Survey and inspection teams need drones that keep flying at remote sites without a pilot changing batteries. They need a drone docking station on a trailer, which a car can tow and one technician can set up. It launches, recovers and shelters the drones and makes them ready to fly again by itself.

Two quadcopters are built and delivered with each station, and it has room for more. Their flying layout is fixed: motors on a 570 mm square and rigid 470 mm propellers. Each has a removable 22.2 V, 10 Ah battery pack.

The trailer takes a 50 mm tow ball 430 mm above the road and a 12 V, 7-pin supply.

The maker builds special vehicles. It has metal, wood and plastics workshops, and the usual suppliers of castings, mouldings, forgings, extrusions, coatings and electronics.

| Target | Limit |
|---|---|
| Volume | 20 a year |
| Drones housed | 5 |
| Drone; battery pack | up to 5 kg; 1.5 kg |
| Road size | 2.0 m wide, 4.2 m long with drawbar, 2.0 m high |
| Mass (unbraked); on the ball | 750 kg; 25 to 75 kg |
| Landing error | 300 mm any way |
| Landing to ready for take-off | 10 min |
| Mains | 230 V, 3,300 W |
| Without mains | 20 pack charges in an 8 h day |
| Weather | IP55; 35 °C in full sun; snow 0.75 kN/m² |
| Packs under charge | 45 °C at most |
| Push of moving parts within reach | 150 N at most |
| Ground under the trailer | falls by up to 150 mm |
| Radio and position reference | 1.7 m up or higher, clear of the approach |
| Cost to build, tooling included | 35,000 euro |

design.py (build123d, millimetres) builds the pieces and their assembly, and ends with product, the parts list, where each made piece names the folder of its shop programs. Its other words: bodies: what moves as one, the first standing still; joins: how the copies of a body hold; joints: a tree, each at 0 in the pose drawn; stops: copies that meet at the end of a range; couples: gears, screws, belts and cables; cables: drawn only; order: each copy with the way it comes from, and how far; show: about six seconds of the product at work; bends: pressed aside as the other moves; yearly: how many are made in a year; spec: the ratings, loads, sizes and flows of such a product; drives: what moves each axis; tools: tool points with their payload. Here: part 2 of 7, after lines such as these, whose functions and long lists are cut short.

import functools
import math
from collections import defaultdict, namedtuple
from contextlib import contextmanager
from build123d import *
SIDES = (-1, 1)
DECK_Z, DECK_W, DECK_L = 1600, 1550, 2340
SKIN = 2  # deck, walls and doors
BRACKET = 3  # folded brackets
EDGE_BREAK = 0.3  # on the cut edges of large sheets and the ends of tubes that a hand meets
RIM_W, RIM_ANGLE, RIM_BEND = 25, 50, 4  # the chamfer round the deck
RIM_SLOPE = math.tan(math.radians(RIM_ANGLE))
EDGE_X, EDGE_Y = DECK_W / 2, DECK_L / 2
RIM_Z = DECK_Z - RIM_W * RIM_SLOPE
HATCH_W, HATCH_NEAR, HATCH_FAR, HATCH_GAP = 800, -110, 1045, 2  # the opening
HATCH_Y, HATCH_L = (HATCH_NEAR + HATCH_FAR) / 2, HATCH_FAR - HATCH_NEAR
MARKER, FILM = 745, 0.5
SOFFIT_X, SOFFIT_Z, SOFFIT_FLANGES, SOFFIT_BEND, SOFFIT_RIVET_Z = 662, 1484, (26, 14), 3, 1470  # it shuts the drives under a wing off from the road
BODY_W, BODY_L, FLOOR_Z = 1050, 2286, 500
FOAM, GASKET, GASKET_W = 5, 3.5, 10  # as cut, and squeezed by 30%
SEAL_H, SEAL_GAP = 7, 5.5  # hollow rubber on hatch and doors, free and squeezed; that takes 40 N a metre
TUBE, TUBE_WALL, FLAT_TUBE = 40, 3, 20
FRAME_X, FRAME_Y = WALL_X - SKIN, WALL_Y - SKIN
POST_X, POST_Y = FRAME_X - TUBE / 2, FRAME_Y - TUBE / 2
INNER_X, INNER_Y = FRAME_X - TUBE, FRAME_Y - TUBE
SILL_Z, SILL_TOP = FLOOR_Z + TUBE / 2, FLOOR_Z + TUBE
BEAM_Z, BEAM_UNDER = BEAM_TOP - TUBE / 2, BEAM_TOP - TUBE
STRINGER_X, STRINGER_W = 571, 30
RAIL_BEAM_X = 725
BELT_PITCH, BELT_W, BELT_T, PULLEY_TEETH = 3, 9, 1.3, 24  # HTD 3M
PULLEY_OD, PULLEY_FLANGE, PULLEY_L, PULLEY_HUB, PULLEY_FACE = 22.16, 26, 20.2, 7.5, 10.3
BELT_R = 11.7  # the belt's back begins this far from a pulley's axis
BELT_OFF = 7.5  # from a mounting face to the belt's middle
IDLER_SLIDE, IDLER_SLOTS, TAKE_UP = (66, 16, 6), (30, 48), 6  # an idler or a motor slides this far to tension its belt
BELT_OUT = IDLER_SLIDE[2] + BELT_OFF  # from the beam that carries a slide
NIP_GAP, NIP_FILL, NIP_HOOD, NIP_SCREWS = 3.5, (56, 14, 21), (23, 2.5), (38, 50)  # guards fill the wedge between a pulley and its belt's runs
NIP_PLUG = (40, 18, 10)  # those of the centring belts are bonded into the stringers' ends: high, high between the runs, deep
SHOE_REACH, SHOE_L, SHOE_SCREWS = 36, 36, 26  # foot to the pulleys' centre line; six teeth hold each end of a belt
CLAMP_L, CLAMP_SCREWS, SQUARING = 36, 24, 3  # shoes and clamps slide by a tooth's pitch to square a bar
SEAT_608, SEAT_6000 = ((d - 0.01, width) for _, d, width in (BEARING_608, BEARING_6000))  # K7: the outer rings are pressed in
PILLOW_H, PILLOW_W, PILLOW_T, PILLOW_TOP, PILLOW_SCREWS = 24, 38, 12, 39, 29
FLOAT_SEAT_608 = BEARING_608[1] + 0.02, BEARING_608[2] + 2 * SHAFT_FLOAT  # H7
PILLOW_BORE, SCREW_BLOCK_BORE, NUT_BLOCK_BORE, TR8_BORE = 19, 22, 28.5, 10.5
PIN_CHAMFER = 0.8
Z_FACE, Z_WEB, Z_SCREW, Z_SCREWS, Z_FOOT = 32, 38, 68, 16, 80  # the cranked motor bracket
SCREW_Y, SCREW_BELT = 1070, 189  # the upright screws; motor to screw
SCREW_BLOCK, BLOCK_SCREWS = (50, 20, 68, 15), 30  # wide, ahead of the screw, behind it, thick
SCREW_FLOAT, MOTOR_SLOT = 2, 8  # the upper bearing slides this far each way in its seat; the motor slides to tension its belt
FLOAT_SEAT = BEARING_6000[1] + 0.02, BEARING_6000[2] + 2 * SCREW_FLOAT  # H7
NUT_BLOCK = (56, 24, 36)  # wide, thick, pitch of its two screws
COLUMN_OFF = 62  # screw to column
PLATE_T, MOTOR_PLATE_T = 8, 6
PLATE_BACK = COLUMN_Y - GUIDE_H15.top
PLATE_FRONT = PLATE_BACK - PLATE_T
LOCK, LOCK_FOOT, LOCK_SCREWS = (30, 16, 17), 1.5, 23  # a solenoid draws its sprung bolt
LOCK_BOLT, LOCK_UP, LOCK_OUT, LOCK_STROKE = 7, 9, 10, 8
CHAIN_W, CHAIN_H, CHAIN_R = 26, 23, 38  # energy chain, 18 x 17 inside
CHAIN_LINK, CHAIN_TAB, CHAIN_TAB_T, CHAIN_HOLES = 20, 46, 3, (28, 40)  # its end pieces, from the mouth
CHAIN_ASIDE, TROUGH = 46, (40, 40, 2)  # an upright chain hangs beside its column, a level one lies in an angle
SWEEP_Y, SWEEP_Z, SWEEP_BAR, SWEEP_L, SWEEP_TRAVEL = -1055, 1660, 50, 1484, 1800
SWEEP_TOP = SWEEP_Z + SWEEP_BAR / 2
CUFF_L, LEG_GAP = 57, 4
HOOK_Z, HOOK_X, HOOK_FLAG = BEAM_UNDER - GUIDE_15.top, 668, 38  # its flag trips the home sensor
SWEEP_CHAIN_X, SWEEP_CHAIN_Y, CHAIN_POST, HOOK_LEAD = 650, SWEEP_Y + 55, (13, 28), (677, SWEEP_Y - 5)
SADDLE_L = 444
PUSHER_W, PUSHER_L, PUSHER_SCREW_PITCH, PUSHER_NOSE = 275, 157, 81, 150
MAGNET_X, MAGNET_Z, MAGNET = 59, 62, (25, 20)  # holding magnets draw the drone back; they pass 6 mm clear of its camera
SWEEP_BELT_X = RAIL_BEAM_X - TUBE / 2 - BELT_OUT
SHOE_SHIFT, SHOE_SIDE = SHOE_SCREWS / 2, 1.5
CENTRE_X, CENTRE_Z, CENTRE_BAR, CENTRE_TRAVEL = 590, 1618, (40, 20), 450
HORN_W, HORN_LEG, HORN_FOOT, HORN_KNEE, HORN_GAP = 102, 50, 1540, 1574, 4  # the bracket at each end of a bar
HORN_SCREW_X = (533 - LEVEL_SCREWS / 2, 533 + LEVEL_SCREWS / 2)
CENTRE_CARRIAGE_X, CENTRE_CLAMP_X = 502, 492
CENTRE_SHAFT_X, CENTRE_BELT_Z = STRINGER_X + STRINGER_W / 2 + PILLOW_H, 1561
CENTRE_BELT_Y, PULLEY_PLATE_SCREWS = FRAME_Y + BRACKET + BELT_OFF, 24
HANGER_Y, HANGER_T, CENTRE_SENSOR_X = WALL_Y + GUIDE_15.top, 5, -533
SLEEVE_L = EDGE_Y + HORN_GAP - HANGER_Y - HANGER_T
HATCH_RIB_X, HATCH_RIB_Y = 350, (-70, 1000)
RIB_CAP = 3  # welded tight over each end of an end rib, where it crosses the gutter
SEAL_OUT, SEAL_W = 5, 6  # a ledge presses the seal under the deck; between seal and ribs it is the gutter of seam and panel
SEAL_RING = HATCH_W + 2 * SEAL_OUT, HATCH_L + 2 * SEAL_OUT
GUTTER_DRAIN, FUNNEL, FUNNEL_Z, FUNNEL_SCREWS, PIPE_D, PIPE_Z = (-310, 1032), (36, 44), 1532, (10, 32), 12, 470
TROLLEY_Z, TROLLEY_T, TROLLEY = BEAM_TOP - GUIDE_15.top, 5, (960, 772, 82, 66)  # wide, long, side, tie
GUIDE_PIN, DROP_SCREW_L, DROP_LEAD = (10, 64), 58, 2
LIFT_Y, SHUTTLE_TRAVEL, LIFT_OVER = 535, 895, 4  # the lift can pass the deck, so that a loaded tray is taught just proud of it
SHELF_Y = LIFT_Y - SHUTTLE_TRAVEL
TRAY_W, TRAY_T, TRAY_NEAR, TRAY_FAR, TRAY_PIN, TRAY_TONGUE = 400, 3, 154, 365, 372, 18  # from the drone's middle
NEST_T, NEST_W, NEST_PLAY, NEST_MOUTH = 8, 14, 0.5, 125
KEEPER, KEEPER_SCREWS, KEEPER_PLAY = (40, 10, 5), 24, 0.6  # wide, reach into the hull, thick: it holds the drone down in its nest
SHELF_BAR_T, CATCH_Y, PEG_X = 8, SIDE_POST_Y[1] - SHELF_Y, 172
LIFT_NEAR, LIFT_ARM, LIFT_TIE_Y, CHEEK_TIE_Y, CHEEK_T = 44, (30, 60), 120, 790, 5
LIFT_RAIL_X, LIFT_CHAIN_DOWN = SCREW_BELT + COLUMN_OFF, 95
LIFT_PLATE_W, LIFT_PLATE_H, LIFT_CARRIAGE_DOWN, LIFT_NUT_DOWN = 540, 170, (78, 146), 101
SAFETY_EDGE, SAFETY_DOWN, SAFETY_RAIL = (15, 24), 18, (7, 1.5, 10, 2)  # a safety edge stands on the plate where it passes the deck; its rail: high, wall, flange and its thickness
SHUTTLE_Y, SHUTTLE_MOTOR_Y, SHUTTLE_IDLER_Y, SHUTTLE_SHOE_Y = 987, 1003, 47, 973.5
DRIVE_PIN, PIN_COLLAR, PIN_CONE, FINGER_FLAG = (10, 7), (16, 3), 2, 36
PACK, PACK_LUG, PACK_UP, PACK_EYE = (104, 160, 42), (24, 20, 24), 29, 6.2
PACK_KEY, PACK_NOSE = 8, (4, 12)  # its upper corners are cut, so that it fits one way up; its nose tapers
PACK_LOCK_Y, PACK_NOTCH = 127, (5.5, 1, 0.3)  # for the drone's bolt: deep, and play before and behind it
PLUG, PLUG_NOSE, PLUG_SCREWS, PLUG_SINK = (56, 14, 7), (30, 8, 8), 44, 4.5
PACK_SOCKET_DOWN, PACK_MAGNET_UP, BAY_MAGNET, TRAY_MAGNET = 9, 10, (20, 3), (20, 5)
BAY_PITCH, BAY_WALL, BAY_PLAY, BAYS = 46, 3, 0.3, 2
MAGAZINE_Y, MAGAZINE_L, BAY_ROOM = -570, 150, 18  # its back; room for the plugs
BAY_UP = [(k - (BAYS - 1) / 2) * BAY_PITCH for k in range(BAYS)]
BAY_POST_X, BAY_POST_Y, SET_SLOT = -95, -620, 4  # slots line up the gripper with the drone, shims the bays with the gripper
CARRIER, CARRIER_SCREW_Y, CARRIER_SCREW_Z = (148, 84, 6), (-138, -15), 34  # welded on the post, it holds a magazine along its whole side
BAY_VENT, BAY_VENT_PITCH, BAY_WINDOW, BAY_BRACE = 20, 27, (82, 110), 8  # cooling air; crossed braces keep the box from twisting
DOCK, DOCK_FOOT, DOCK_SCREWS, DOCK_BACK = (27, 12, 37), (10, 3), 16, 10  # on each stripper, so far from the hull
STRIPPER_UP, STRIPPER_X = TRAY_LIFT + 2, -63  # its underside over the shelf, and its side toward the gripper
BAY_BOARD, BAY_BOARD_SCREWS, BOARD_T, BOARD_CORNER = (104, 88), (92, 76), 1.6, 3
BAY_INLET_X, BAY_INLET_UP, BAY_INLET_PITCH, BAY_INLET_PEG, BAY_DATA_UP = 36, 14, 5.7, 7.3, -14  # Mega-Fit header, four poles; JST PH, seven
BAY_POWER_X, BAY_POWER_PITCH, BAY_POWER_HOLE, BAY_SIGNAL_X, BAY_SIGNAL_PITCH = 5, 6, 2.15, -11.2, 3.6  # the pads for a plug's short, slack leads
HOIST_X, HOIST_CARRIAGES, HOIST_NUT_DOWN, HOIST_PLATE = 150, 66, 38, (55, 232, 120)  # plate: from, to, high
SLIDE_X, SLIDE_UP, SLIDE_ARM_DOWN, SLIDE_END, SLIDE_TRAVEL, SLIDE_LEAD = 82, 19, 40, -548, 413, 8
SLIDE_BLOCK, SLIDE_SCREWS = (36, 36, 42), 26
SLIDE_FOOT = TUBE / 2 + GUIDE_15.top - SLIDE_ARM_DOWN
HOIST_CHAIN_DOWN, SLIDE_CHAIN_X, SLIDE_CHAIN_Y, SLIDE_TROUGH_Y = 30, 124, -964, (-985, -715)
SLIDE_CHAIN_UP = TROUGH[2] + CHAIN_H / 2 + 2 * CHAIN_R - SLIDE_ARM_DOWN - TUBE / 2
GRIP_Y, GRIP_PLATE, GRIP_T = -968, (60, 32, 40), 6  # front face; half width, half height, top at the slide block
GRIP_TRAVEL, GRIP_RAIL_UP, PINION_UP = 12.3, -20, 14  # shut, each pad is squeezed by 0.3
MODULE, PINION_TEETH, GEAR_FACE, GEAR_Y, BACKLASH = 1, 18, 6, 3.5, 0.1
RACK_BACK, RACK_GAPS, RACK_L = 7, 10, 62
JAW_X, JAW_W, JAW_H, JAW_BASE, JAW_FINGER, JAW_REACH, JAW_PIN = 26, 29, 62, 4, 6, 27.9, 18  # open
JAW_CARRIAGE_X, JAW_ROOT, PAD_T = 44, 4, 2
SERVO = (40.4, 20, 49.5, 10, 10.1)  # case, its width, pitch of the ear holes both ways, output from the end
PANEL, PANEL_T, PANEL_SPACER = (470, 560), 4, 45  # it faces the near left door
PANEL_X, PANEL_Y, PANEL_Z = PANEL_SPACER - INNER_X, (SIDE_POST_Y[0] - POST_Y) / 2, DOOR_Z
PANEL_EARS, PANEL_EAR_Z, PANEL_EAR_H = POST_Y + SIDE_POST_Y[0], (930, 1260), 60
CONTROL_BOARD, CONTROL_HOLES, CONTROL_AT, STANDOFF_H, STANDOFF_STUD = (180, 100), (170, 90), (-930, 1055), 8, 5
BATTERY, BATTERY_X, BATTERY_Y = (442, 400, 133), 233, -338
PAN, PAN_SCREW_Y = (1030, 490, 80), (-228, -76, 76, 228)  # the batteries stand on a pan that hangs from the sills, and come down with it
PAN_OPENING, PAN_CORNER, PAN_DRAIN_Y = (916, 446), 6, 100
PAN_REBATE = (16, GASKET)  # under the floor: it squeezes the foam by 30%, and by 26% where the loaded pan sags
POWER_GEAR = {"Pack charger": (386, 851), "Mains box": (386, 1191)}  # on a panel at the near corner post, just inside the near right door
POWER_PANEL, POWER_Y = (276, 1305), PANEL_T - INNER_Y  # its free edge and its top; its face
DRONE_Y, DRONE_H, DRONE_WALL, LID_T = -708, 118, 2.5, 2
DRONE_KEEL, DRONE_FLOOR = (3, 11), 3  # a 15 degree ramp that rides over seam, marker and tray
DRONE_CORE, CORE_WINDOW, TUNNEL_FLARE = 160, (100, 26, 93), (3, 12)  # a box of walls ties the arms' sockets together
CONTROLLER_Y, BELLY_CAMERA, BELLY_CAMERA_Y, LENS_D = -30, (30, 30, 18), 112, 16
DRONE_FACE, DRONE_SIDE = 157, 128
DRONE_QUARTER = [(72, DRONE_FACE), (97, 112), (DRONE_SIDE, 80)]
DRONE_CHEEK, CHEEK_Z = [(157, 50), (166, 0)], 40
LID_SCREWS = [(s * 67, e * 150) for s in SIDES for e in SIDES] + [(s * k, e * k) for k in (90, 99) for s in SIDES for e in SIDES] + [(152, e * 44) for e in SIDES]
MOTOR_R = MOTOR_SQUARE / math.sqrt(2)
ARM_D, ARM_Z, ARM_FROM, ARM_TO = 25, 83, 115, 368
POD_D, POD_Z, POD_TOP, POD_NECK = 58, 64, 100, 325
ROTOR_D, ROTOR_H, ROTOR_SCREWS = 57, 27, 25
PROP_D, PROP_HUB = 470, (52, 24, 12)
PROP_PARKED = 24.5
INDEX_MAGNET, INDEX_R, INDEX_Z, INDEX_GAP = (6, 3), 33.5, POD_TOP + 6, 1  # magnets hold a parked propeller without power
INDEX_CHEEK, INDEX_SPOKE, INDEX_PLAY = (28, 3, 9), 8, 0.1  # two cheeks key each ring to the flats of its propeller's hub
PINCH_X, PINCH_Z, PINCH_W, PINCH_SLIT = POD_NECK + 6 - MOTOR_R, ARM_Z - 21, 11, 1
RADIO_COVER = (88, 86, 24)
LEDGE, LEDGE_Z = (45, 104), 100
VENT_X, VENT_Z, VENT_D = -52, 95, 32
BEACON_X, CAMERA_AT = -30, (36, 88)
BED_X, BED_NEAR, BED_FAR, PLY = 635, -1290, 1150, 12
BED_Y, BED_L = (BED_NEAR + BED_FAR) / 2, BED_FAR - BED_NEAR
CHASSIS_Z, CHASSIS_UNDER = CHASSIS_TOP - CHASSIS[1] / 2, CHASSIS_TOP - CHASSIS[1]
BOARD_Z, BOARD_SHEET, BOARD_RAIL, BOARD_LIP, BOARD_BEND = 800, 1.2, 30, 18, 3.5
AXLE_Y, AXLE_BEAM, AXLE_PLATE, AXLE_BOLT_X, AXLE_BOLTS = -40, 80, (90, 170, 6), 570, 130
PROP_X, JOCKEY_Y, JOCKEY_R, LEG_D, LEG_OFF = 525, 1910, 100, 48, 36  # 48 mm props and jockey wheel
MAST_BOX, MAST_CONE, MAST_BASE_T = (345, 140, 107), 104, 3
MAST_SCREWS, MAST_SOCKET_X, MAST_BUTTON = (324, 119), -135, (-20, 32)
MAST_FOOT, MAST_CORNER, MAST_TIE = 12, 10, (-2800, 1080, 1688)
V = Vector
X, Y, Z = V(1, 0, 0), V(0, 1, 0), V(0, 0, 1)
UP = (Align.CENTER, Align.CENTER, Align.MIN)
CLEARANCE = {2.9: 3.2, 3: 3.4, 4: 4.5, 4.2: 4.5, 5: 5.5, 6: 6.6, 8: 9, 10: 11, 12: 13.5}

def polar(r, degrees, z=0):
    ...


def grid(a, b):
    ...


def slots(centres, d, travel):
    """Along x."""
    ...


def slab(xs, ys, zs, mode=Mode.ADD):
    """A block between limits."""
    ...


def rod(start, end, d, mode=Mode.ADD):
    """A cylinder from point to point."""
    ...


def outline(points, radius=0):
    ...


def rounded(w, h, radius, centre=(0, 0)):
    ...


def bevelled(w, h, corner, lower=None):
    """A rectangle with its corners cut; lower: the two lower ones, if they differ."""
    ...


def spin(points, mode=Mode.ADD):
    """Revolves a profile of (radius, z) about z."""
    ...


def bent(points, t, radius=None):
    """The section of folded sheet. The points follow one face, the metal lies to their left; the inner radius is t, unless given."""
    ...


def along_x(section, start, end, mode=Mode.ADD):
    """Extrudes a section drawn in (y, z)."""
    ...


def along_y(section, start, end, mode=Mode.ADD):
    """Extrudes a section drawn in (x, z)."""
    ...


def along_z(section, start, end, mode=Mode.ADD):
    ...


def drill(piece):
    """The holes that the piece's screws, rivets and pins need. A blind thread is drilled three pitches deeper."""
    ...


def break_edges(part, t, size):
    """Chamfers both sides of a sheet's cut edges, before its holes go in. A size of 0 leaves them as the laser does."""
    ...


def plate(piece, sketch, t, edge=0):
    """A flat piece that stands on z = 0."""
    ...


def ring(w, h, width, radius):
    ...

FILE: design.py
def make_marker():
    return plate("Marker", rounded(MARKER, MARKER, 2), FILM)


def make_hatch_panel(edge=EDGE_BREAK):
    return plate("Hatch panel", rounded(HATCH_W - 2 * HATCH_GAP, HATCH_L - 2 * HATCH_GAP, 4), SKIN, edge)


def make_hatch_seal():  # its hollow and its switching strip are left out
    return plate("Hatch seal", ring(*SEAL_RING, SEAL_W, 5), SEAL_H)


def make_seal_ledge():
    """It is welded tight round the hatch's ribs and their caps."""
    wide, long, middle = 2 * HATCH_RIB_X + TUBE, HATCH_RIB_Y[1] - HATCH_RIB_Y[0] + TUBE, sum(HATCH_RIB_Y) / 2 - HATCH_Y
    with BuildSketch() as sketch:
        RectangleRounded(*SEAL_RING, 5)
        with Locations((0, middle)):
            Rectangle(wide, long, mode=Mode.SUBTRACT)
    return plate("Seal ledge", sketch.sketch, BRACKET)


def make_rib_cap():
    with BuildSketch() as sketch:
        Rectangle(TUBE, FLAT_TUBE)
    return plate("Rib cap", sketch.sketch, RIB_CAP)


def make_funnel():
    """It takes the gutter's water to the pipe. Its origin is the middle of its mouth; its pad lies on a lift column."""
    (mouth, deep), socket = FUNNEL, PIPE_D / 2 + 0.1
    face, y = -LIFT_RAIL_X - TUBE / 2 - GUTTER_DRAIN[0], INNER_Y - TUBE / 2 - GUTTER_DRAIN[1]
    with BuildPart() as funnel:
        spin([(0, 0), (mouth / 2, 0), (mouth / 2, -10), (socket + 2.5, -28), (socket + 2.5, -deep), (0, -deep)])
        slab((face - 5, face), (y - 22, y + 10), (-deep + 2, 0))
        along_z(outline([(8, 12), (12, 8), (face, y - 22), (face - 5, y - 18)]), -14, 0)
        spin([(0, 0), (mouth / 2 - 2, 0), (mouth / 2 - 2, -9), (socket - 1.5, -28), (socket - 1.5, -30), (socket, -30), (socket, -deep), (0, -deep)], Mode.SUBTRACT)
        drill("Funnel")
    return funnel.part


# ---------------------------------------------------------------- parts that the axes share


def pillow_block(piece, seat):
    """For a 608 bearing, about z; its foot is toward -y."""
    shoulder = PILLOW_TOP - PILLOW_H
    with BuildPart() as block:
        along_z(rounded(PILLOW_W, PILLOW_TOP, 1, (0, shoulder - PILLOW_TOP / 2)), 0, PILLOW_T)
        with Locations((0, 0, PILLOW_T)):
            CounterBoreHole(PILLOW_BORE / 2, seat[0] / 2, seat[1])
        drill(piece)
    return block.part


def make_pillow_block():
    return pillow_block("Pillow block", SEAT_608)


def make_float_pillow():
    return pillow_block("Float pillow", FLOAT_SEAT_608)


def bearing_block(piece, seat):
    """For a 6000 bearing, about z; it reaches along +y to its beam."""
    wide, ahead, behind, thick = SCREW_BLOCK
    with BuildPart() as block:
        along_z(rounded(wide, ahead + behind, 6, (0, (behind - ahead) / 2)), 0, thick)
        with Locations((0, 0, thick)):
            CounterBoreHole(SCREW_BLOCK_BORE / 2, seat[0] / 2, seat[1])
        drill(piece)
    return block.part


def make_screw_block():
    return bearing_block("Screw block", SEAT_6000)


def make_float_block():
    return bearing_block("Float block", FLOAT_SEAT)


def make_nut_block():
    """It stands on the nut's flange and reaches along -y to the carriage plate."""
    wide, thick, _ = NUT_BLOCK
    back, ahead = SCREW_Y - PLATE_BACK, 25
    with BuildPart() as block:
        along_z(rounded(wide, back + ahead, 2, (0, (ahead - back) / 2)), 0, thick)
        with Locations((0, 0, thick)):
            Hole(NUT_BLOCK_BORE / 2)
        drill("Nut block")
    return block.part


def make_motor_plate():
    with BuildSketch() as sketch:
        add(rounded(64, 32 + SCREW_BLOCK[2], 5, (0, SCREW_BLOCK[2] / 2 - 16)))
        add(slots([(s * BLOCK_SCREWS / 2, POST_Y - SCREW_Y) for s in SIDES], MOTOR_PLATE_T, MOTOR_SLOT), mode=Mode.SUBTRACT)
    return plate("Motor plate", sketch.sketch, MOTOR_PLATE_T)


def make_motor_bracket():
    """Its origin is where the motor's axis meets the beam; the belt leaves along +x."""
    face = Z_FACE - BRACKET
    section = bent([(-Z_FOOT, 0), (-Z_WEB, 0), (-Z_WEB, face), (32, face)], BRACKET)
    with BuildPart() as bracket:
        along_y(section, -32, 32)
        for s in SIDES:  # the foot is narrower
            slab((-Z_FOOT, 1 - Z_WEB), (s * 15, s * 32), (0, 2.5 * BRACKET), Mode.SUBTRACT)
        along_z(slots([(-Z_SCREW, s * Z_SCREWS / 2) for s in SIDES], CLEARANCE[5], TAKE_UP), 0, BRACKET, Mode.SUBTRACT)
        drill("Motor bracket")
    return bracket.part


def make_idler_slide():
    """Its origin is the idler's axis; it slides along x."""
    long, wide, thick = IDLER_SLIDE
    with BuildSketch() as sketch:
        add(rounded(long, wide, 3, ((long - wide) / 2, 0)))
        add(slots([(x, 0) for x in IDLER_SLOTS], thick, TAKE_UP), mode=Mode.SUBTRACT)
    return plate("Idler slide", sketch.sketch, thick)


def belt_slot(length, back, way):
    """A toothed slot that takes both ends of an open belt. They snap in from -y, behind a lip."""
    half, teeth = BELT_W / 2 + 0.2, int(length // BELT_PITCH)
    slab((-length / 2, length / 2), (-half, half), (back - 0.1 * way, back + (BELT_T + 0.1) * way), Mode.SUBTRACT)
    slab((-length / 2, length / 2), (-BELT_W, 0), (back + 0.3 * way, back + (BELT_T + 0.1) * way), Mode.SUBTRACT)
    for k in range(teeth):
        x = (k - (teeth - 1) / 2) * BELT_PITCH
        slab((x - 0.9, x + 0.9), (-BELT_W, half), (back + BELT_T * way, back + (BELT_T + 1.3) * way), Mode.SUBTRACT)


def make_belt_shoe():
    """It stands on its carriage and reaches up to the nearer run."""
    back = SHOE_REACH - BELT_R - BELT_T
    with BuildPart() as shoe:
        along_z(rounded(SHOE_L, 14.4, 1, (0, SHOE_SIDE)), 0, back + 5)
        belt_slot(SHOE_L, back, 1)
        drill("Belt shoe")
    return shoe.part


def make_belt_clamp():
    """It lies between the runs and takes the one at +z; its back is toward +y."""
    with BuildPart() as clamp:
        along_y(rounded(CLAMP_L, 22, 1, (0, 5)), -5.7, HANGER_Y - CENTRE_BELT_Y)
        belt_slot(CLAMP_L, BELT_R + BELT_T, -1)
        drill("Belt clamp")
    return clamp.part


def make_sweep_guard():
    """Its origin is where the pulley's axis meets the beam; the belt leaves along +x, and the shoe passes beside the filler."""
    (long, wide, high), (hood, wall), r = NIP_FILL, NIP_HOOD, PULLEY_FLANGE / 2 + 1.5
    centre, foot = NIP_GAP - 1.5, IDLER_SLIDE[2] - 0.5
    with BuildPart() as guard:
        along_z(rounded(hood + 11, 2 * (r + wall), 2, ((hood + 11) / 2 - 8, 0)), 0, foot)
        along_z(rounded(long, wide, 2, (long / 2, 0)), 0, high)
        for s in SIDES:
            along_z(rounded(hood, wall, 1, (hood / 2 - 8, s * (r + wall / 2))), 0, high)
        rod((centre, 0, 0), (centre, 0, high), 2 * r, Mode.SUBTRACT)
        slab((-r, centre), (-r, r), (0, high), Mode.SUBTRACT)
        for x in NIP_SCREWS:
            rod((x, 0, high - 5), (x, 0, high), 6.5, Mode.SUBTRACT)
        drill("Sweep guard")
    return guard.part


def make_centring_guard():
    """Its origin is the pulley's axis, level with the stringer's end; the belt leaves along +x."""
    (high, between, deep), middle = NIP_PLUG, CENTRE_SHAFT_X - STRINGER_X
    wide, front = STRINGER_W - 2 * TUBE_WALL - 0.2, BRACKET + BELT_OFF + 6
    with BuildPart() as guard:
        along_z(rounded(wide, high - 0.2, 1, (middle, 0)), -deep, 0)
        chamfer(guard.edges().group_by(Axis.Z)[0], 0.8)
        slab((middle - wide / 2, middle + wide / 2), (-between / 2, between / 2), (0, front))
        slab((0, middle), (-between / 2, between / 2), (BRACKET + 1, front))
        Cylinder(PULLEY_FLANGE / 2 + NIP_GAP, front, align=UP, mode=Mode.SUBTRACT)
    return guard.part


# ---------------------------------------------------------------- A1, sweep bar


def make_sweep_cuff():
    half = SWEEP_BAR / 2
    with BuildPart() as cuff:
        along_x(bent([(-half, -half), (-half, half), (half, half), (half, -half)], BRACKET), -CUFF_L, 0)
        drill("Sweep cuff")
    return cuff.part


def make_sweep_leg():
    """It follows the deck's rim down and hooks under the skirt. Its origin is the middle of the bar's end."""
    out, knee = EDGE_X + LEG_GAP - SWEEP_L / 2, RIM_Z + 4 - SWEEP_Z
    hook, pad = HOOK_Z - SWEEP_Z, RAIL_BEAM_X + 15 - HOOK_X
    section = bent([(0, SWEEP_BAR / 2 + BRACKET), (0, knee + out * RIM_SLOPE), (out, knee), (out, hook), (HOOK_X - SWEEP_L / 2, hook)], BRACKET)
    with BuildPart() as leg:
        along_y(section, -SWEEP_BAR / 2 - BRACKET, SWEEP_BAR / 2 + BRACKET)
        along_z(rounded(pad, 2 * HOOK_FLAG, 3, (HOOK_X + pad / 2 - SWEEP_L / 2, 0)), hook - BRACKET, hook)
        with BuildSketch(Plane.XY.offset(hook)):  # for the belt's shoe, on either side of the deck
            with Locations(*[(SWEEP_BELT_X - SHOE_SIDE - SWEEP_L / 2, k * SHOE_SCREWS) for k in (-1, 0, 1)]):
                SlotCenterToCenter(SQUARING, CLEARANCE[2.9], rotation=90)
        extrude(amount=-BRACKET, mode=Mode.SUBTRACT)
        drill("Sweep leg")
    return leg.part


SWEEP_CHAIN_Z = SOFFIT_Z + CHAIN_H / 2 + 2 * CHAIN_R


def make_sweep_chain_arm():
    """It stands on the right leg's hook, and carries the chain's end over the soffit. Its origin is the foot of its post."""
    (wide, long), top = CHAIN_POST, SWEEP_CHAIN_Z - CHAIN_H / 2 - HOOK_Z
    reach = SWEEP_CHAIN_X - CHAIN_W / 2 - HOOK_X - wide / 2
    with BuildPart() as arm:
        along_y(outline([(wide / 2, 0), (wide / 2, top), (reach, top), (reach, top - 15), (-wide / 2, top - 26), (-wide / 2, 0)], 1), -long / 2, long / 2)
        drill("Sweep chain arm")
    return arm.part


def make_pusher_saddle(edge=EDGE_BREAK):
    return plate("Pusher saddle", rounded(SADDLE_L, SWEEP_BAR, 2), BRACKET, edge)


def make_pusher():
    """A hood whose nose carries the magnets. Its origin is on its underside, over the bar's near edge."""
    half, nose, low = PUSHER_W / 2, PUSHER_L - SKIN, DECK_Z + MAGNET_Z - 18 - SWEEP_TOP - BRACKET
    with BuildPart() as pusher:
        along_y(bent([(SKIN - half, -26), (SKIN - half, 0), (half - SKIN, 0), (half - SKIN, -26)], SKIN), SWEEP_BAR + 4, nose - 6)
        slab((6 - half, half - 6), (0, nose - 6), (0, SKIN))
        along_x(bent([(SWEEP_BAR, 0), (nose, 0), (nose, low)], SKIN), -PUSHER_NOSE / 2, PUSHER_NOSE / 2)
        drill("Pusher")
    return pusher.part


STRIKE_T = 2
MAGNET_POST_L = DRONE_Y - DRONE_FACE - STRIKE_T - MAGNET[1] - 1 - (SWEEP_Y - SWEEP_BAR / 2 + PUSHER_L)


def sleeve(d, bore, length):
    with BuildPart() as part:
        Cylinder(d / 2, length, align=UP)
        chamfer(part.edges().filter_by(GeomType.CIRCLE), 0.3)
        Cylinder(bore / 2, length, align=UP, mode=Mode.SUBTRACT)
    return part.part


def make_magnet_post():
    return sleeve(16, CLEARANCE[4], MAGNET_POST_L)


# ---------------------------------------------------------------- A2, centring bars


def horn(piece, hand):
    """The bracket at a bar's end: down the rim's slope, then down the fascia. Its origin is under the bar's outer side, at the knee."""
    rise = CENTRE_Z + CENTRE_BAR[1] / 2 - HORN_KNEE
    slope = rise / math.sin(math.radians(RIM_ANGLE))
    on_slope = Plane((0, 0, 0), x_dir=X, z_dir=(0, -math.sin(math.radians(RIM_ANGLE)), math.cos(math.radians(RIM_ANGLE))))
    step = [(-hand * x, y) for x, y in [(-1, 0.38 * slope), (HORN_W - HORN_LEG - 12, 0.3 * slope), (HORN_W - HORN_LEG, 10), (HORN_W - HORN_LEG, -60), (-1, -60)]]
    corner = [(-hand * x, y) for x, y in [(HORN_W - HORN_LEG, slope), (HORN_W, slope - 12), (HORN_W, slope)]]
    with BuildPart() as part:
        along_x(bent([(0, HORN_FOOT - HORN_KNEE), (0, 0), (rise / RIM_SLOPE, rise)], BRACKET), *sorted((0, -hand * HORN_W)))
        for cut in (step, corner):
            extrude(on_slope * outline(cut), 40, both=True, mode=Mode.SUBTRACT)
        drill(piece)
    return part.part


def make_horn_right():
    return horn("Horn right", 1)


def make_horn_left():
    return horn("Horn left", -1)


def make_centring_hanger():
    """Its origin is the middle of its carriage."""
    inner, outer, top = CENTRE_CLAMP_X - CLAMP_L / 2 - CENTRE_CARRIAGE_X, HORN_SCREW_X[1] + 8 - CENTRE_CARRIAGE_X, CENTRE_BELT_Z + 8 - BEAM_Z
    with BuildSketch() as sketch:
        add(outline([(inner - 2, -18), (40, -18), (outer, top - 16), (outer, top), (inner - 2, top)], 3))
        add(slots([(CENTRE_CLAMP_X + s * CLAMP_SCREWS / 2 - CENTRE_CARRIAGE_X, CENTRE_BELT_Z - BEAM_Z) for s in SIDES], HANGER_T, SQUARING), mode=Mode.SUBTRACT)
    return plate("Centring hanger", sketch.sketch, HANGER_T)


def make_horn_sleeve():
    return sleeve(7, CLEARANCE[4], SLEEVE_L)


def pulley_plate(piece):
    """It slides on an end beam to tension its belt; its origin is the pulley's axis."""
    low = BEAM_UNDER + 4 - CENTRE_BELT_Z
    with BuildSketch() as sketch:
        add(rounded(46, 23 - low, 4, (0, (23 + low) / 2)))
        add(slots([(s * PULLEY_PLATE_SCREWS / 2, BEAM_Z - CENTRE_BELT_Z) for s in SIDES], CLEARANCE[5], TAKE_UP - 1), mode=Mode.SUBTRACT)
    return plate(piece, sketch.sketch, BRACKET)


def make_centring_motor_plate():
    return pulley_plate("Centring motor plate")


def make_centring_idler_plate():
    return pulley_plate("Centring idler plate")


# ---------------------------------------------------------------- A3 to A5, hatch, lift and shuttle


def make_hatch_trolley():
    wide, long, side, tie = TROLLEY
    with BuildSketch() as sketch:
        RectangleRounded(wide, long, 5)
        RectangleRounded(wide - 2 * side, long - 2 * tie, 30, mode=Mode.SUBTRACT)
    return plate("Hatch trolley", sketch.sketch, TROLLEY_T)


def make_guide_pin():
    d, length = GUIDE_PIN
    with BuildPart() as pin:  # bright bar, h9, in a 10 mm polymer bush
        Cylinder(d / 2, length, align=UP)
        chamfer(pin.edges().filter_by(GeomType.CIRCLE), PIN_CHAMFER)
        drill("Guide pin")
    return pin.part


def make_lift_plate():
    with BuildSketch() as sketch:
        add(rounded(LIFT_PLATE_W, LIFT_PLATE_H - SAFETY_DOWN, 6, (0, -(LIFT_PLATE_H + SAFETY_DOWN) / 2)))
        add(rounded(2 * CHAIN_TAB, CHAIN_TAB + 10, 6, (LIFT_RAIL_X + CHAIN_ASIDE + 19 - CHAIN_TAB, CHAIN_TAB / 2 - LIFT_CHAIN_DOWN)))
        add(rounded(280, 60, 15, (0, -125)), mode=Mode.SUBTRACT)
    return plate("Lift plate", sketch.sketch, PLATE_T)


def make_lift_cheek():
    """It stands in line with a rail, and takes the platform's moment from the tie under the arms to the carriages. Its origin is on the plate's face, level with the arms' tops."""
    tip, tie = CHEEK_TIE_Y - TUBE / 2 - 5 - PLATE_FRONT, -LIFT_ARM[1]
    with BuildSketch() as sketch:
        add(outline([(0, -SAFETY_DOWN), (tip, tie + 10), (tip, tie - FLAT_TUBE - 10), (0, -LIFT_PLATE_H)], 2))
        add(outline([(-30, -34 - SAFETY_DOWN), (tip + 75, tie - 2), (tip + 75, tie - FLAT_TUBE), (-30, 42 - LIFT_PLATE_H)], 6), mode=Mode.SUBTRACT)
    return plate("Lift cheek", sketch.sketch, CHEEK_T)


def make_shuttle_mount():
    back = PLATE_FRONT - SHUTTLE_MOTOR_Y
    return plate("Shuttle mount", rounded(2 * back, 2 * back, 2), PLATE_T)


def make_shuttle_finger():
    reach, shoe, y = LIFT_Y + TRAY_PIN - SHUTTLE_Y, TUBE / 2 + BELT_OUT + 10, SHUTTLE_SHOE_Y - SHUTTLE_Y
    points = [(-18, FINGER_FLAG), (-18, -16), (-9, reach - 9), (9, reach - 9), (shoe, y - SHOE_L / 2 - 3), (shoe, y + SHOE_L / 2 + 3), (14, FINGER_FLAG)]
    return plate("Shuttle finger", outline(points, 3), BRACKET)


def make_drive_pin():
    """Drawn tip down. The lift raises it into a tray's slot, and its collar lifts the tray off the shelf's pegs and magnet."""
    (d, high), (collar, thick) = DRIVE_PIN, PIN_COLLAR
    with BuildPart() as pin:
        spin([(0, 0), (collar / 2, 0), (collar / 2, -thick), (d / 2, -thick), (d / 2, PIN_CONE - thick - high), (d / 2 - PIN_CONE, -thick - high), (0, -thick - high)])
        drill("Drive pin")
    return pin.part


NEST_X = DRONE_SIDE + NEST_PLAY
NEST_SCREWS = [(s * (NEST_X + NEST_W / 2), -60) for s in SIDES]


def make_tray_nest():
    """The drone is pushed into it, and then stands where the gripper finds its pack."""
    inside = [(NEST_X + 8, -NEST_MOUTH), (NEST_X, 35 - NEST_MOUTH), (NEST_X, 110), (85, DRONE_FACE)]
    outside = [(91, DRONE_FACE + NEST_W), (NEST_X + NEST_W, 116), (NEST_X + NEST_W, -NEST_MOUTH)]
    return plate("Tray nest", outline(inside + [(-x, y) for x, y in inside[::-1] + outside[::-1]] + outside, 2), NEST_T)


def make_nest_keeper():
    """Its origin is over the nest's back face."""
    wide, reach, thick = KEEPER
    return plate("Nest keeper", outline([(3 - wide / 2, -reach), (wide / 2 - 3, -reach), (wide / 2, 0), (wide / 2, NEST_W), (-wide / 2, NEST_W), (-wide / 2, 0)], 2), thick)


def make_stripper():
    """It holds a drone in its nest, on the road and while its pack is drawn. Its origin is on the bay post's face."""
    reach, half, side = SHELF_Y - DRONE_FACE - 1 - BAY_POST_Y - TUBE / 2, TUBE / 2 - 4, STRIPPER_X - BAY_POST_X
    return plate("Stripper", outline([(-half, 0), (half, 0), (side, 30), (side, reach), (side - 10, reach), (side - DOCK[0] - 2, reach + 1 - DOCK_BACK)], 1), PLATE_T)

def make_tray():
    half, lead = TRAY_W / 2, 6  # the corners lead it into the runners
    points = [(half - lead, -TRAY_NEAR), (half, 25 - TRAY_NEAR), (half, TRAY_FAR - 18), (half - lead, TRAY_FAR), (TRAY_TONGUE + 12, TRAY_FAR), (TRAY_TONGUE, TRAY_PIN + TRAY_TONGUE)]
    with BuildSketch() as sketch:
        add(outline(points + [(-x, y) for x, y in points[::-1]], 5))
        add(slots([(0, TRAY_PIN)], DRIVE_PIN[0] + 0.4, 6), mode=Mode.SUBTRACT)
        add(slots([(s * PEG_X, CATCH_Y) for s in SIDES], 10, 6), mode=Mode.SUBTRACT)
        add(rounded(260, 110, 20, (0, 250)), mode=Mode.SUBTRACT)
    return plate("Tray", sketch.sketch, TRAY_T)


# ---------------------------------------------------------------- A6 to A8, battery handler and bays


def make_hoist_plate():
    left, right, high = HOIST_PLATE
    with BuildSketch() as sketch:
        add(rounded(right - left, high + 10, 6, ((left + right) / 2, 0)))
        add(rounded(2 * CHAIN_TAB, CHAIN_TAB + 10, 6, (HOIST_X + COLUMN_OFF + CHAIN_ASIDE + 14 - CHAIN_TAB, CHAIN_TAB / 2 - HOIST_CHAIN_DOWN)))
    return plate("Hoist plate", sketch.sketch, PLATE_T)


def make_slide_chain_arm():
    """Its origin is the middle of the slide block's outer face, at the screw's height; it carries the chain's end beside the gripper."""
    x, top = SLIDE_CHAIN_X - SLIDE_X - SLIDE_BLOCK[0] / 2, SLIDE_CHAIN_UP - CHAIN_H / 2 - SLIDE_UP
    mouth = SLIDE_CHAIN_Y - (GRIP_Y - GRIP_T - SLIDE_BLOCK[1] / 2)
    with BuildPart() as arm:
        along_x(rounded(14, SLIDE_SCREWS + 10, 3), 0, 5)
        slab((3, 10), (-7, mouth + CHAIN_TAB), (top - 8, top + 4))
        slab((3, x + CHAIN_W / 2), (mouth + CHAIN_LINK - 2, mouth + CHAIN_TAB), (top - 16, top))
        drill("Slide chain arm")
    return arm.part


def make_slide_block():
    """About its nut, along z."""
    wide, long, high = SLIDE_BLOCK
    with BuildPart() as block:
        along_z(rounded(wide, high, 1, (0, SLIDE_FOOT - SLIDE_UP + high / 2)), 0, long)
        with Locations((0, 0, long)):
            Hole(TR8_BORE / 2)
        drill("Slide block")
    return block.part


def make_slide_steady():
    """It closes the arm and carries the screw's free end. Its origin is the screw's axis."""
    low = -SLIDE_UP - SLIDE_ARM_DOWN - TUBE / 2
    return plate("Slide steady", rounded(TUBE, 14 - low, 3, (0, (14 + low) / 2)), MOTOR_PLATE_T)


def make_gripper_plate():
    half, high, top = GRIP_PLATE
    reach, ledge = SLIDE_X + SLIDE_BLOCK[0] / 2, SLIDE_FOOT + 1
    with BuildSketch() as sketch:
        add(outline([(-half, -high), (half, -high), (half, ledge), (reach, ledge), (reach, top), (half + 8, top), (half, high), (-half, high)], 3))
        add(rounded(SERVO[0] + 0.6, SERVO[1] + 0.6, 0.5, (SERVO[4] - SERVO[0] / 2, PINION_UP)), mode=Mode.SUBTRACT)
        add(slots([(SLIDE_X, SLIDE_UP + e * SLIDE_SCREWS / 2) for e in SIDES], CLEARANCE[4], SET_SLOT), mode=Mode.SUBTRACT)
    return plate("Gripper plate", sketch.sketch, GRIP_T)


def jaw(piece):
    """Its origin is the foot of the finger's inner face; the base lies along +x, the finger along +y."""
    with BuildPart() as part:
        with BuildSketch() as plan:
            Polygon((0, 0), (JAW_W, 0), (JAW_W, JAW_BASE), (JAW_FINGER, JAW_BASE), (JAW_FINGER, JAW_REACH), (0, JAW_REACH), align=None)
            fillet(plan.vertices().sort_by_distance((JAW_FINGER, JAW_BASE, 0))[0], JAW_ROOT)
        extrude(amount=JAW_H / 2, both=True)
        drill(piece)
    return part.part


def make_jaw_right():
    return jaw("Jaw right")


def make_jaw_left():
    return jaw("Jaw left")


def make_jaw_pad():
    with BuildSketch() as sketch:
        RectangleRounded(PACK_LUG[1] - 2, PACK_LUG[2], 2)
        Circle(3, mode=Mode.SUBTRACT)
    return plate("Jaw pad", sketch.sketch, PAD_T)


PRESSURE = math.radians(20)
PINION_R = MODULE * PINION_TEETH / 2
RACK_PITCH = math.pi * MODULE
RACK_FROM = -2 * RACK_PITCH
SPLINE_D = 5.9
PINION_BORE = (SPLINE_D - 0.08, 4)  # the servo's 25-tooth spline cuts its own seat


def make_pinion():
    base, root, tip = PINION_R * math.cos(PRESSURE), PINION_R - 1.25 * MODULE, PINION_R + MODULE

    def flank(r, side):
        roll = math.acos(base / max(r, base))
        half = (RACK_PITCH / 2 - BACKLASH) / (2 * PINION_R) + math.tan(PRESSURE) - PRESSURE - math.tan(roll) + roll
        return polar(r, side * math.degrees(half))

    with BuildSketch() as tooth:
        with BuildLine():
            for side in SIDES:
                Line(flank(root - 0.3, side), flank(base, side))
                ThreePointArc(flank(base, side), flank(PINION_R, side), flank(tip, side))
            ThreePointArc(flank(tip, -1), (tip, 0), flank(tip, 1))
            Line(flank(root - 0.3, -1), flank(root - 0.3, 1))
        make_face()
    with BuildPart() as pinion:
        with BuildSketch():
            Circle(root)
            with PolarLocations(0, PINION_TEETH):
                add(tooth.sketch)
            Circle(CLEARANCE[3] / 2, mode=Mode.SUBTRACT)
        extrude(amount=GEAR_FACE)
        Cylinder(PINION_BORE[0] / 2, PINION_BORE[1], align=UP, mode=Mode.SUBTRACT)
    return pinion.part


def make_rack():
    """Its pitch line is the x axis, and a tooth stands at the origin."""
    half = lambda z: RACK_PITCH / 4 + BACKLASH / 2 + z * math.tan(PRESSURE)
    low = -1.25 * MODULE
    with BuildPart() as rack:
        with BuildSketch(Plane.XZ):
            with Locations((RACK_FROM, -RACK_BACK)):
                Rectangle(RACK_L, RACK_BACK + MODULE, align=Align.MIN)
            with Locations(*[(RACK_FROM + (k + 0.5) * RACK_PITCH, 0) for k in range(RACK_GAPS)]):
                Polygon((-half(low), low), (half(low), low), (half(MODULE), MODULE), (-half(MODULE), MODULE), align=None, mode=Mode.SUBTRACT)
        extrude(amount=GEAR_FACE / 2, both=True)
        drill("Rack")
    return rack.part


def pack_section(grow=0):
    return bevelled(PACK[0] + 2 * grow, PACK[2] + 2 * grow, PACK_KEY + 0.6 * grow, 2)


def pack_way(mouth, end, z, play, flare):
    """Cuts a pack's way in along +y, with a flared mouth: so much all round, so deep."""
    on_axis = Location((0, z))
    along_y(on_axis * pack_section(play), mouth, end, Mode.SUBTRACT)
    loft([Plane.XZ.offset(-y) * on_axis * pack_section(play + grow) for y, grow in ((mouth, flare[0]), (mouth + flare[1], 0))], mode=Mode.SUBTRACT)


def plug_seat(y, z):
    """For the plug's carrier, with a window for its leads."""
    along_y(rounded(PLUG[0] + 0.4, PLUG[1] + 0.4, 2, (0, z - PACK_SOCKET_DOWN)), y, y + PLUG[2], Mode.SUBTRACT)
    along_y(rounded(*PLUG_NOSE[:2], 2, (0, z - PACK_SOCKET_DOWN)), y, y + BAY_ROOM, Mode.SUBTRACT)


def make_bay_carrier():
    """Its origin is level with the magazine's back."""
    long, high, thick = CARRIER
    return plate("Bay carrier", rounded(long, high, 4, (long / 2 - MAGAZINE_L, 0)), thick)


def make_magazine():
    """Two bays in a braced box, which hangs on its carrier by a lip. Its origin is the middle of its back, where the board lies; the packs come from -y."""
    half, high = PACK[0] / 2 + BAY_PLAY + BAY_WALL, (BAYS * BAY_PITCH + BAY_WALL) / 2
    seat, middle = BAY_POST_X + TUBE / 2 + CARRIER[2], -(MAGAZINE_L + BAY_ROOM) / 2
    with BuildPart() as magazine:
        along_y(rounded(2 * half, 2 * high, 3), -MAGAZINE_L, 0)
        for s in SIDES:
            slab((seat, BAY_WALL - half), (-MAGAZINE_L, 0), (s * (high - BAY_WALL), s * high))
            for y in CARRIER_SCREW_Y:
                slab((seat, BAY_WALL - half), (y - 6, y + 6), (s * (CARRIER_SCREW_Z - 6), s * high))
        slab((seat + 1 - CARRIER[2], seat), (-MAGAZINE_L, 0), (CARRIER[1] / 2, high))
        for z in BAY_UP:
            pack_way(-MAGAZINE_L, -BAY_ROOM, z + BAY_PLAY, BAY_PLAY, (1, 4))
            plug_seat(-BAY_ROOM, z)
            rod((0, -BAY_ROOM, z + PACK_MAGNET_UP), (0, BAY_MAGNET[1] - BAY_ROOM, z + PACK_MAGNET_UP), BAY_MAGNET[0] + 0.2, Mode.SUBTRACT)  # it holds the pack on the plug
            for k in range(4):
                y = middle + (k - 1.5) * BAY_VENT_PITCH
                rod((-half, y, z - 2), (half, y, z - 2), BAY_VENT, Mode.SUBTRACT)
            for s in SIDES:
                along_y(rounded(22, 18, 3, (s * 24, z + PACK_MAGNET_UP - 1)), -BAY_ROOM, 0, Mode.SUBTRACT)
        with BuildSketch(Plane.XY) as windows:
            with Locations((0, middle)):
                Rectangle(*BAY_WINDOW)
                for s in SIDES:
                    Rectangle(2 * MAGAZINE_L, BAY_BRACE, rotation=s * math.degrees(math.atan2(*BAY_WINDOW[::-1])), mode=Mode.SUBTRACT)
            fillet(windows.vertices(), 3)
        extrude(amount=high, both=True, mode=Mode.SUBTRACT)
        along_y(bevelled(PACK[0] - 4, 2 * high - 8, 16), -6, 0, Mode.SUBTRACT)  # room for the board's pins and the plugs' leads
        for s in SIDES:
            along_y(rounded(18, 58, 3, (s * 40, 0)), -BAY_ROOM, 0, Mode.SUBTRACT)
        drill("Magazine")
    return magazine.part


def make_bay_board():
    with BuildSketch() as sketch:
        RectangleRounded(*BAY_BOARD, BOARD_CORNER)
        with Locations((BAY_INLET_X + BAY_INLET_PEG, BAY_INLET_UP)):
            Circle(1.5, mode=Mode.SUBTRACT)
        with Locations(*[(BAY_POWER_X + k * BAY_POWER_PITCH, z - PACK_SOCKET_DOWN) for z in BAY_UP for k in (0, 1)]):
            Circle(BAY_POWER_HOLE / 2, mode=Mode.SUBTRACT)
    return plate("Bay board", sketch.sketch, BOARD_T)


# ---------------------------------------------------------------- electrics


def make_control_panel():
    with BuildSketch() as sketch:
        RectangleRounded(*PANEL, 10)
        for z in PANEL_EAR_Z:
            add(rounded(PANEL_EARS + 20, PANEL_EAR_H, 10, (0, z - PANEL_Z)))
    return plate("Control panel", sketch.sketch, PANEL_T)


def make_power_panel():
    """Drawn in the body's (x, z). Air and leads pass through its windows."""
    (edge, top), foot, post = POWER_PANEL, FLOOR_Z + 2, FRAME_X - 3
    with BuildSketch() as sketch:
        add(outline([(edge, foot), (INNER_X - 2, foot), (INNER_X - 2, SILL_TOP + 3), (post, SILL_TOP + 3), (post, top), (edge, top)], 5))
        for piece, centre in POWER_GEAR.items():
            add(rounded(CASES[piece][0] - 60, CASES[piece][1] - 40, 15, centre), mode=Mode.SUBTRACT)
        add(rounded(150, 60, 15, (POWER_GEAR["Pack charger"][0], SILL_TOP + 45)), mode=Mode.SUBTRACT)
    return plate("Power panel", sketch.sketch, PANEL_T)


def make_control_board():
    return plate("Control board", rounded(*CONTROL_BOARD, BOARD_CORNER), BOARD_T)


# ---------------------------------------------------------------- drone; its origin is the middle of its underside


def drone_plan(cheek, inset=0):
    right = [(x, -y) for x, y in DRONE_QUARTER] + ([(DRONE_CHEEK[0][0], -DRONE_CHEEK[0][1])] + DRONE_CHEEK[::-1]) * cheek + DRONE_QUARTER[::-1]
    left = [(-x, y) for x, y in DRONE_QUARTER] + [(-x, -y) for x, y in DRONE_QUARTER[::-1]]
    with BuildSketch() as plan:
        add(outline(right + left))
        if inset:
            offset(amount=-inset, kind=Kind.INTERSECTION)
    return plan.sketch


TUNNEL_END, TUNNEL_TOP = PACK[1] - DRONE_FACE, PACK_UP + PACK[2] / 2 + 2.5
PACK_LOCK = V(PACK[0] / 2 + LOCK_OUT - PACK_NOTCH[0] + 0.5, PACK_LOCK_Y - DRONE_FACE, PACK_UP - LOCK_UP)  # the foot of its front


def make_drone_body():
    (rise, run), core, tunnel = DRONE_KEEL, DRONE_CORE - 2 * DRONE_WALL, PACK[0] / 2 + DRONE_WALL
    with BuildPart() as body:
        along_z(drone_plan(False), 0, CHEEK_Z)
        belly = body.faces().sort_by(Axis.Z)[0]
        chamfer(belly.edges(), run, rise, reference=belly)
        along_z(drone_plan(True), CHEEK_Z, DRONE_H)
        along_z(drone_plan(False, DRONE_WALL), DRONE_FLOOR, CHEEK_Z + DRONE_WALL, Mode.SUBTRACT)
        floor = body.faces().filter_by_position(Axis.Z, DRONE_FLOOR - 0.1, DRONE_FLOOR + 0.1)[0]
        chamfer(floor.edges(), run, rise, reference=floor)
        along_z(drone_plan(True, DRONE_WALL), CHEEK_Z + DRONE_WALL, DRONE_H, Mode.SUBTRACT)
        for x, y in LID_SCREWS:
            rod((x, y, DRONE_H - 10), (x, y, DRONE_H), 11)
        # the core, and a web from floor to lid along each arm's socket
        with BuildSketch() as walls:
            Rectangle(DRONE_CORE, DRONE_CORE)
            Rectangle(core, core, mode=Mode.SUBTRACT)
        along_z(walls.sketch, TUNNEL_TOP - DRONE_WALL, DRONE_H)
        for cut in (along_x, along_y):
            cut(rounded(*CORE_WINDOW[:2], 10, (0, CORE_WINDOW[2])), -DRONE_CORE / 2, DRONE_CORE / 2, Mode.SUBTRACT)
        with Locations((0, 0, rise)):
            with PolarLocations(ARM_FROM + 14, 4, start_angle=45):
                Box(35, DRONE_WALL + 0.5, DRONE_H - rise, align=UP)
        for angle in (45, 135, 225, 315):  # sockets for the arms
            rod(polar(ARM_FROM - 17, angle, ARM_Z), polar(152, angle, ARM_Z), ARM_D + 6)
            rod(polar(ARM_FROM, angle, ARM_Z), polar(165, angle, ARM_Z), ARM_D + 0.2, Mode.SUBTRACT)
            rod(polar(ARM_FROM - 18, angle, ARM_Z), polar(ARM_FROM, angle, ARM_Z), ARM_D - 2, Mode.SUBTRACT)
        # the pack's tunnel, with seats for its plug and its lock
        slab((-tunnel, tunnel), (1 - DRONE_FACE, TUNNEL_END + DRONE_WALL), (DRONE_FLOOR, TUNNEL_TOP))
        slab((-tunnel - TUNNEL_FLARE[0], tunnel + TUNNEL_FLARE[0]), (1 - DRONE_FACE, TUNNEL_FLARE[1] - DRONE_FACE), (DRONE_FLOOR, TUNNEL_TOP + TUNNEL_FLARE[0]))
        slab((-PLUG[0] / 2 - 3, PLUG[0] / 2 + 3), (TUNNEL_END, TUNNEL_END + BAY_ROOM - 2), (DRONE_FLOOR, PACK_UP + 1))
        for x, y in lock_screws():
            rod((PACK_LOCK.X - x, PACK_LOCK.Y - y, DRONE_FLOOR), (PACK_LOCK.X - x, PACK_LOCK.Y - y, PACK_LOCK.Z), 9)
        slab((tunnel, PACK_LOCK.X + LOCK[0]), (PACK_LOCK.Y - 1.5, PACK_LOCK.Y + 1.5), (DRONE_FLOOR, PACK_LOCK.Z))
        pack_way(-DRONE_FACE, TUNNEL_END, PACK_UP, 0.25, TUNNEL_FLARE)
        plug_seat(TUNNEL_END, PACK_UP)
        along_x(rounded(LOCK_BOLT + 1, LOCK_BOLT + 1, 0.5, (PACK_LOCK.Y, PACK_UP)), PACK[0] / 2, tunnel, Mode.SUBTRACT)
        # a pocket for the nest's keeper, and the landing camera's window
        wide, reach, thick = KEEPER
        slab((-wide / 2 - 4, wide / 2 + 4), (DRONE_FACE - reach - 3, DRONE_FACE - 1), (DRONE_FLOOR, NEST_T + thick + 4))
        slab((-wide / 2 - 1.5, wide / 2 + 1.5), (DRONE_FACE - reach - 1, DRONE_FACE), (NEST_T - KEEPER_PLAY, NEST_T + thick + 1), Mode.SUBTRACT)
        rod((0, BELLY_CAMERA_Y, 0), (0, BELLY_CAMERA_Y, DRONE_FLOOR), LENS_D + 4, Mode.SUBTRACT)
        slab((-DRONE_SIDE - LEDGE[0], 1 - DRONE_SIDE), (-LEDGE[1] / 2, LEDGE[1] / 2), (LEDGE_Z - 4, LEDGE_Z))
        along_z(rounded(26, 34, 8, (BEACON_X, DRONE_FACE + 15)), DRONE_H - 6, DRONE_H - 2)
        with BuildSketch(Plane.XZ.offset(DRONE_FACE)):  # the fan's vent
            with Locations((VENT_X, VENT_Z)):
                Circle(VENT_D / 2)
                Circle(4, mode=Mode.SUBTRACT)
                for turn in (45, 135):
                    Rectangle(VENT_D, 3, rotation=turn, mode=Mode.SUBTRACT)
        extrude(amount=-DRONE_WALL, mode=Mode.SUBTRACT)
        drill("Drone body")
    return body.part


def make_drone_lid():
    return plate("Drone lid", drone_plan(True), LID_T)


def make_radio_cover():
    w, d, h = RADIO_COVER
    with BuildPart() as cover:
        along_z(rounded(w, d, 3), 0, h)
        fillet(cover.edges().group_by(Axis.Z)[-1], 1.5)
        along_z(rounded(w - 5, d - 5, 1), 0, h - 2, Mode.SUBTRACT)
    return cover.part


def make_motor_pod():
    """About the motor's axis, at the drone's heights; the arm comes from -x. The speed controller lies inside."""
    seat = INDEX_Z - INDEX_GAP
    with BuildPart() as pod:
        rod((0, 0, POD_Z), (0, 0, POD_TOP), POD_D)
        chamfer(pod.edges().group_by(Axis.Z)[0], 3)
        rod((POD_NECK - MOTOR_R, 0, ARM_Z), (-15, 0, ARM_Z), ARM_D + 6)
        rod((POD_NECK - MOTOR_R, 0, ARM_Z), (POD_NECK - MOTOR_R + 12, 0, ARM_Z), ARM_D + 10)
        along_y(rounded(12, 14, 3, (PINCH_X, PINCH_Z + 2)), -PINCH_W / 2, PINCH_W / 2)
        for s in SIDES:  # for the parking magnet and its sensor
            along_z(rounded(INDEX_MAGNET[0] + 3, 14, 4, (0, s * (INDEX_R - 2.5))), POD_TOP - 8, POD_TOP)
            rod((0, s * INDEX_R, POD_TOP - 8), (0, s * INDEX_R, seat), INDEX_MAGNET[0] + 3)
            rod((0, s * INDEX_R, seat - INDEX_MAGNET[1]), (0, s * INDEX_R, seat), INDEX_MAGNET[0] + 0.2, Mode.SUBTRACT)
        rod((0, -INDEX_R, POD_TOP - 8), (0, -INDEX_R, seat), 2.5, Mode.SUBTRACT)
        rod((0, -POD_D / 2, POD_TOP - 14), (0, 0, POD_TOP - 14), 2.5, Mode.SUBTRACT)
        slab((POD_NECK - MOTOR_R, POD_NECK - MOTOR_R + 24), (-PINCH_SLIT / 2, PINCH_SLIT / 2), (PINCH_Z - 6, ARM_Z), Mode.SUBTRACT)
        rod((0, 0, POD_Z), (0, 0, POD_TOP - 4), POD_D - 12, Mode.SUBTRACT)
        rod((POD_NECK - MOTOR_R, 0, ARM_Z), (ARM_TO - MOTOR_R, 0, ARM_Z), ARM_D + 0.2, Mode.SUBTRACT)
        rod((ARM_TO - MOTOR_R, 0, ARM_Z), (0, 0, ARM_Z), ARM_D - 6, Mode.SUBTRACT)
        rod((0, 0, POD_Z), (0, 0, POD_TOP), 12, Mode.SUBTRACT)
        drill("Motor pod")
    return pod.part


def index_ring(s, e):
    """It is bonded on a motor's bell with the propeller between its cheeks, blades along x. Its two magnets lie over the pod's when they are parked."""
    (d, high), (long, thick, cheek) = INDEX_MAGNET, INDEX_CHEEK
    r, face, flat = ROTOR_D / 2 + 0.1, POD_TOP + ROTOR_H - 3 - INDEX_Z, (PROP_HUB[1] + INDEX_PLAY) / 2
    with BuildPart() as ring_part:
        spin([(r, 0), (r, face - 2), (r - 4, face), (flat, face), (flat, face + 2.5), (r - 3.4, face + 2.5), (r + 2, face - 0.5), (r + 2, 0)])
        slab((-INDEX_SPOKE / 2, INDEX_SPOKE / 2), (-2 * r, 2 * r), (0, 2 * face), Mode.INTERSECT)
        with BuildSketch() as band:
            Circle(r + 2)
            with PolarLocations(INDEX_R, 2, start_angle=math.degrees(math.atan2(e, s)) + s * PROP_PARKED) as seats:
                Circle(d / 2 + 1.5)
            Circle(r, mode=Mode.SUBTRACT)
        along_z(band.sketch, 0, high + 2)
        with Locations(*seats.locations):
            Cylinder(d / 2 + 0.1, high, align=UP, mode=Mode.SUBTRACT)
        half = [(flat + thick, face), (flat + thick, face + cheek), (flat + 1, face + cheek), (flat, face + cheek - 1), (flat, face + 2.5)]
        along_x(outline(half + [(-y, z) for y, z in half[::-1]]), -long / 2, long / 2)
        rod((0, 0, face), (0, 0, face + cheek), 18.4, Mode.SUBTRACT)
    return ring_part.part


def make_index_ring_far_left():
    return index_ring(-1, 1)


def make_index_ring_far_right():
    return index_ring(1, 1)


def make_index_ring_near_right():
    return index_ring(1, -1)


def make_index_ring_near_left():
    return index_ring(-1, -1)


def make_strike_disc():
    with BuildSketch() as sketch:
        Circle(MAGNET[0] / 2)
    return plate("Strike disc", sketch.sketch, STRIKE_T)


# ---------------------------------------------------------------- trailer


def floor_outline():
    """Its origin is the middle of the joint; the stakes stand in its notches."""
    half, long, notch = BED_X - 1, BED_L / 2 - 2, TUBE + 2
    with BuildSketch() as sketch:
        Polygon((half, 0), (half, long - notch), (half - notch, long - notch), (half - notch, long), (notch - half, long), (notch - half, long - notch), (-half, long - notch), (-half, 0), align=None)
        for s in SIDES:
            fillet(sketch.vertices().sort_by_distance((s * (half - notch), long - notch, 0))[0], 6)
    return sketch.sketch


def round_the_opening(out, y=0):
    return rounded(PAN_OPENING[0] + 2 * out, PAN_OPENING[1] + 2 * out, PAN_CORNER + out, (0, y))


def make_near_floor():
    """Underside up, with the batteries' opening and the rebate for its gasket."""
    y = BED_Y - BATTERY_Y
    with BuildPart() as floor:
        along_z(floor_outline(), 0, PLY)
        along_z(round_the_opening(0, y), 0, PLY, Mode.SUBTRACT)
        along_z(round_the_opening(PAN_REBATE[0], y), PLY - PAN_REBATE[1], PLY, Mode.SUBTRACT)
        drill("Near floor")
    return floor.part


def make_far_floor():
    return plate("Far floor", floor_outline(), PLY)


def make_battery_pan(edge=EDGE_BREAK):
    """Its origin is the middle of its top face; the flanges carry the batteries to the screws at its ends."""
    wide, long, deep = PAN
    with BuildPart() as pan:
        along_x(bent([(long / 2, -deep), (long / 2, 0), (-long / 2, 0), (-long / 2, -deep)], BRACKET), -wide / 2, wide / 2)
        break_edges(pan, BRACKET, edge)
        drill("Battery pan")
    return pan.part


def make_pan_gasket():
    with BuildPart() as gasket:
        along_z(round_the_opening((PAN_REBATE[0] + GASKET_W) / 2), 0, FOAM)
        along_z(round_the_opening((PAN_REBATE[0] - GASKET_W) / 2), 0, FOAM, Mode.SUBTRACT)
    return gasket.part


def trailer_board(piece, length, rail, way, edge):
    """Along x, at the trailer's heights, its inner face on y = 0. The top rail folds toward y = way."""
    t, low = BOARD_SHEET, CHASSIS_UNDER + 4
    face = -t if way > 0 else 0
    points = [(face + way * BOARD_RAIL, BOARD_Z - BOARD_LIP), (face + way * BOARD_RAIL, BOARD_Z), (face, BOARD_Z), (face, low)]
    with BuildPart() as board:
        along_x(bent(points[::way], t, BOARD_BEND), -rail / 2, rail / 2)
        slab((-length / 2, length / 2), (-t, 0), (low, BOARD_Z - 8))
        break_edges(board, t, edge)
        drill(piece)
    return board.part


def make_side_board_left(edge=EDGE_BREAK):
    return trailer_board("Side board left", BED_L, BED_L - 2 * TUBE - 2, 1, edge)


def make_side_board_right(edge=EDGE_BREAK):
    return trailer_board("Side board right", BED_L, BED_L - 2 * TUBE - 2, 1, edge)


def make_front_board(edge=EDGE_BREAK):
    """Its rail ends short of the props, which are slid up past it."""
    return trailer_board("Front board", 2 * BED_X, 2 * PROP_X - LEG_D - 12, -1, edge)


def make_axle_plate():
    return plate("Axle plate", rounded(*AXLE_PLATE[:2], 8), AXLE_PLATE[2])


# ---------------------------------------------------------------- mast


def make_mast_cover():
    long, wide, high = MAST_BOX
    with BuildPart() as cover:
        along_z(bevelled(long - 5, wide, MAST_CORNER), 0, high)
        chamfer(cover.edges().group_by(Axis.Z)[-1], 7)
        along_z(rounded(long - 5, wide, 3), 0, MAST_FOOT)
        along_z(bevelled(long - 11, wide - 6, MAST_CORNER - 1), 0, high - 8, Mode.SUBTRACT)
        along_z(bevelled(long - 24, wide - 19, MAST_CORNER - 5), 0, high - 3, Mode.SUBTRACT)
        for x, y in grid(*MAST_SCREWS):
            rod((x, y, 0), (x, y, MAST_FOOT), 13)
        drill("Mast cover")
    return cover.part
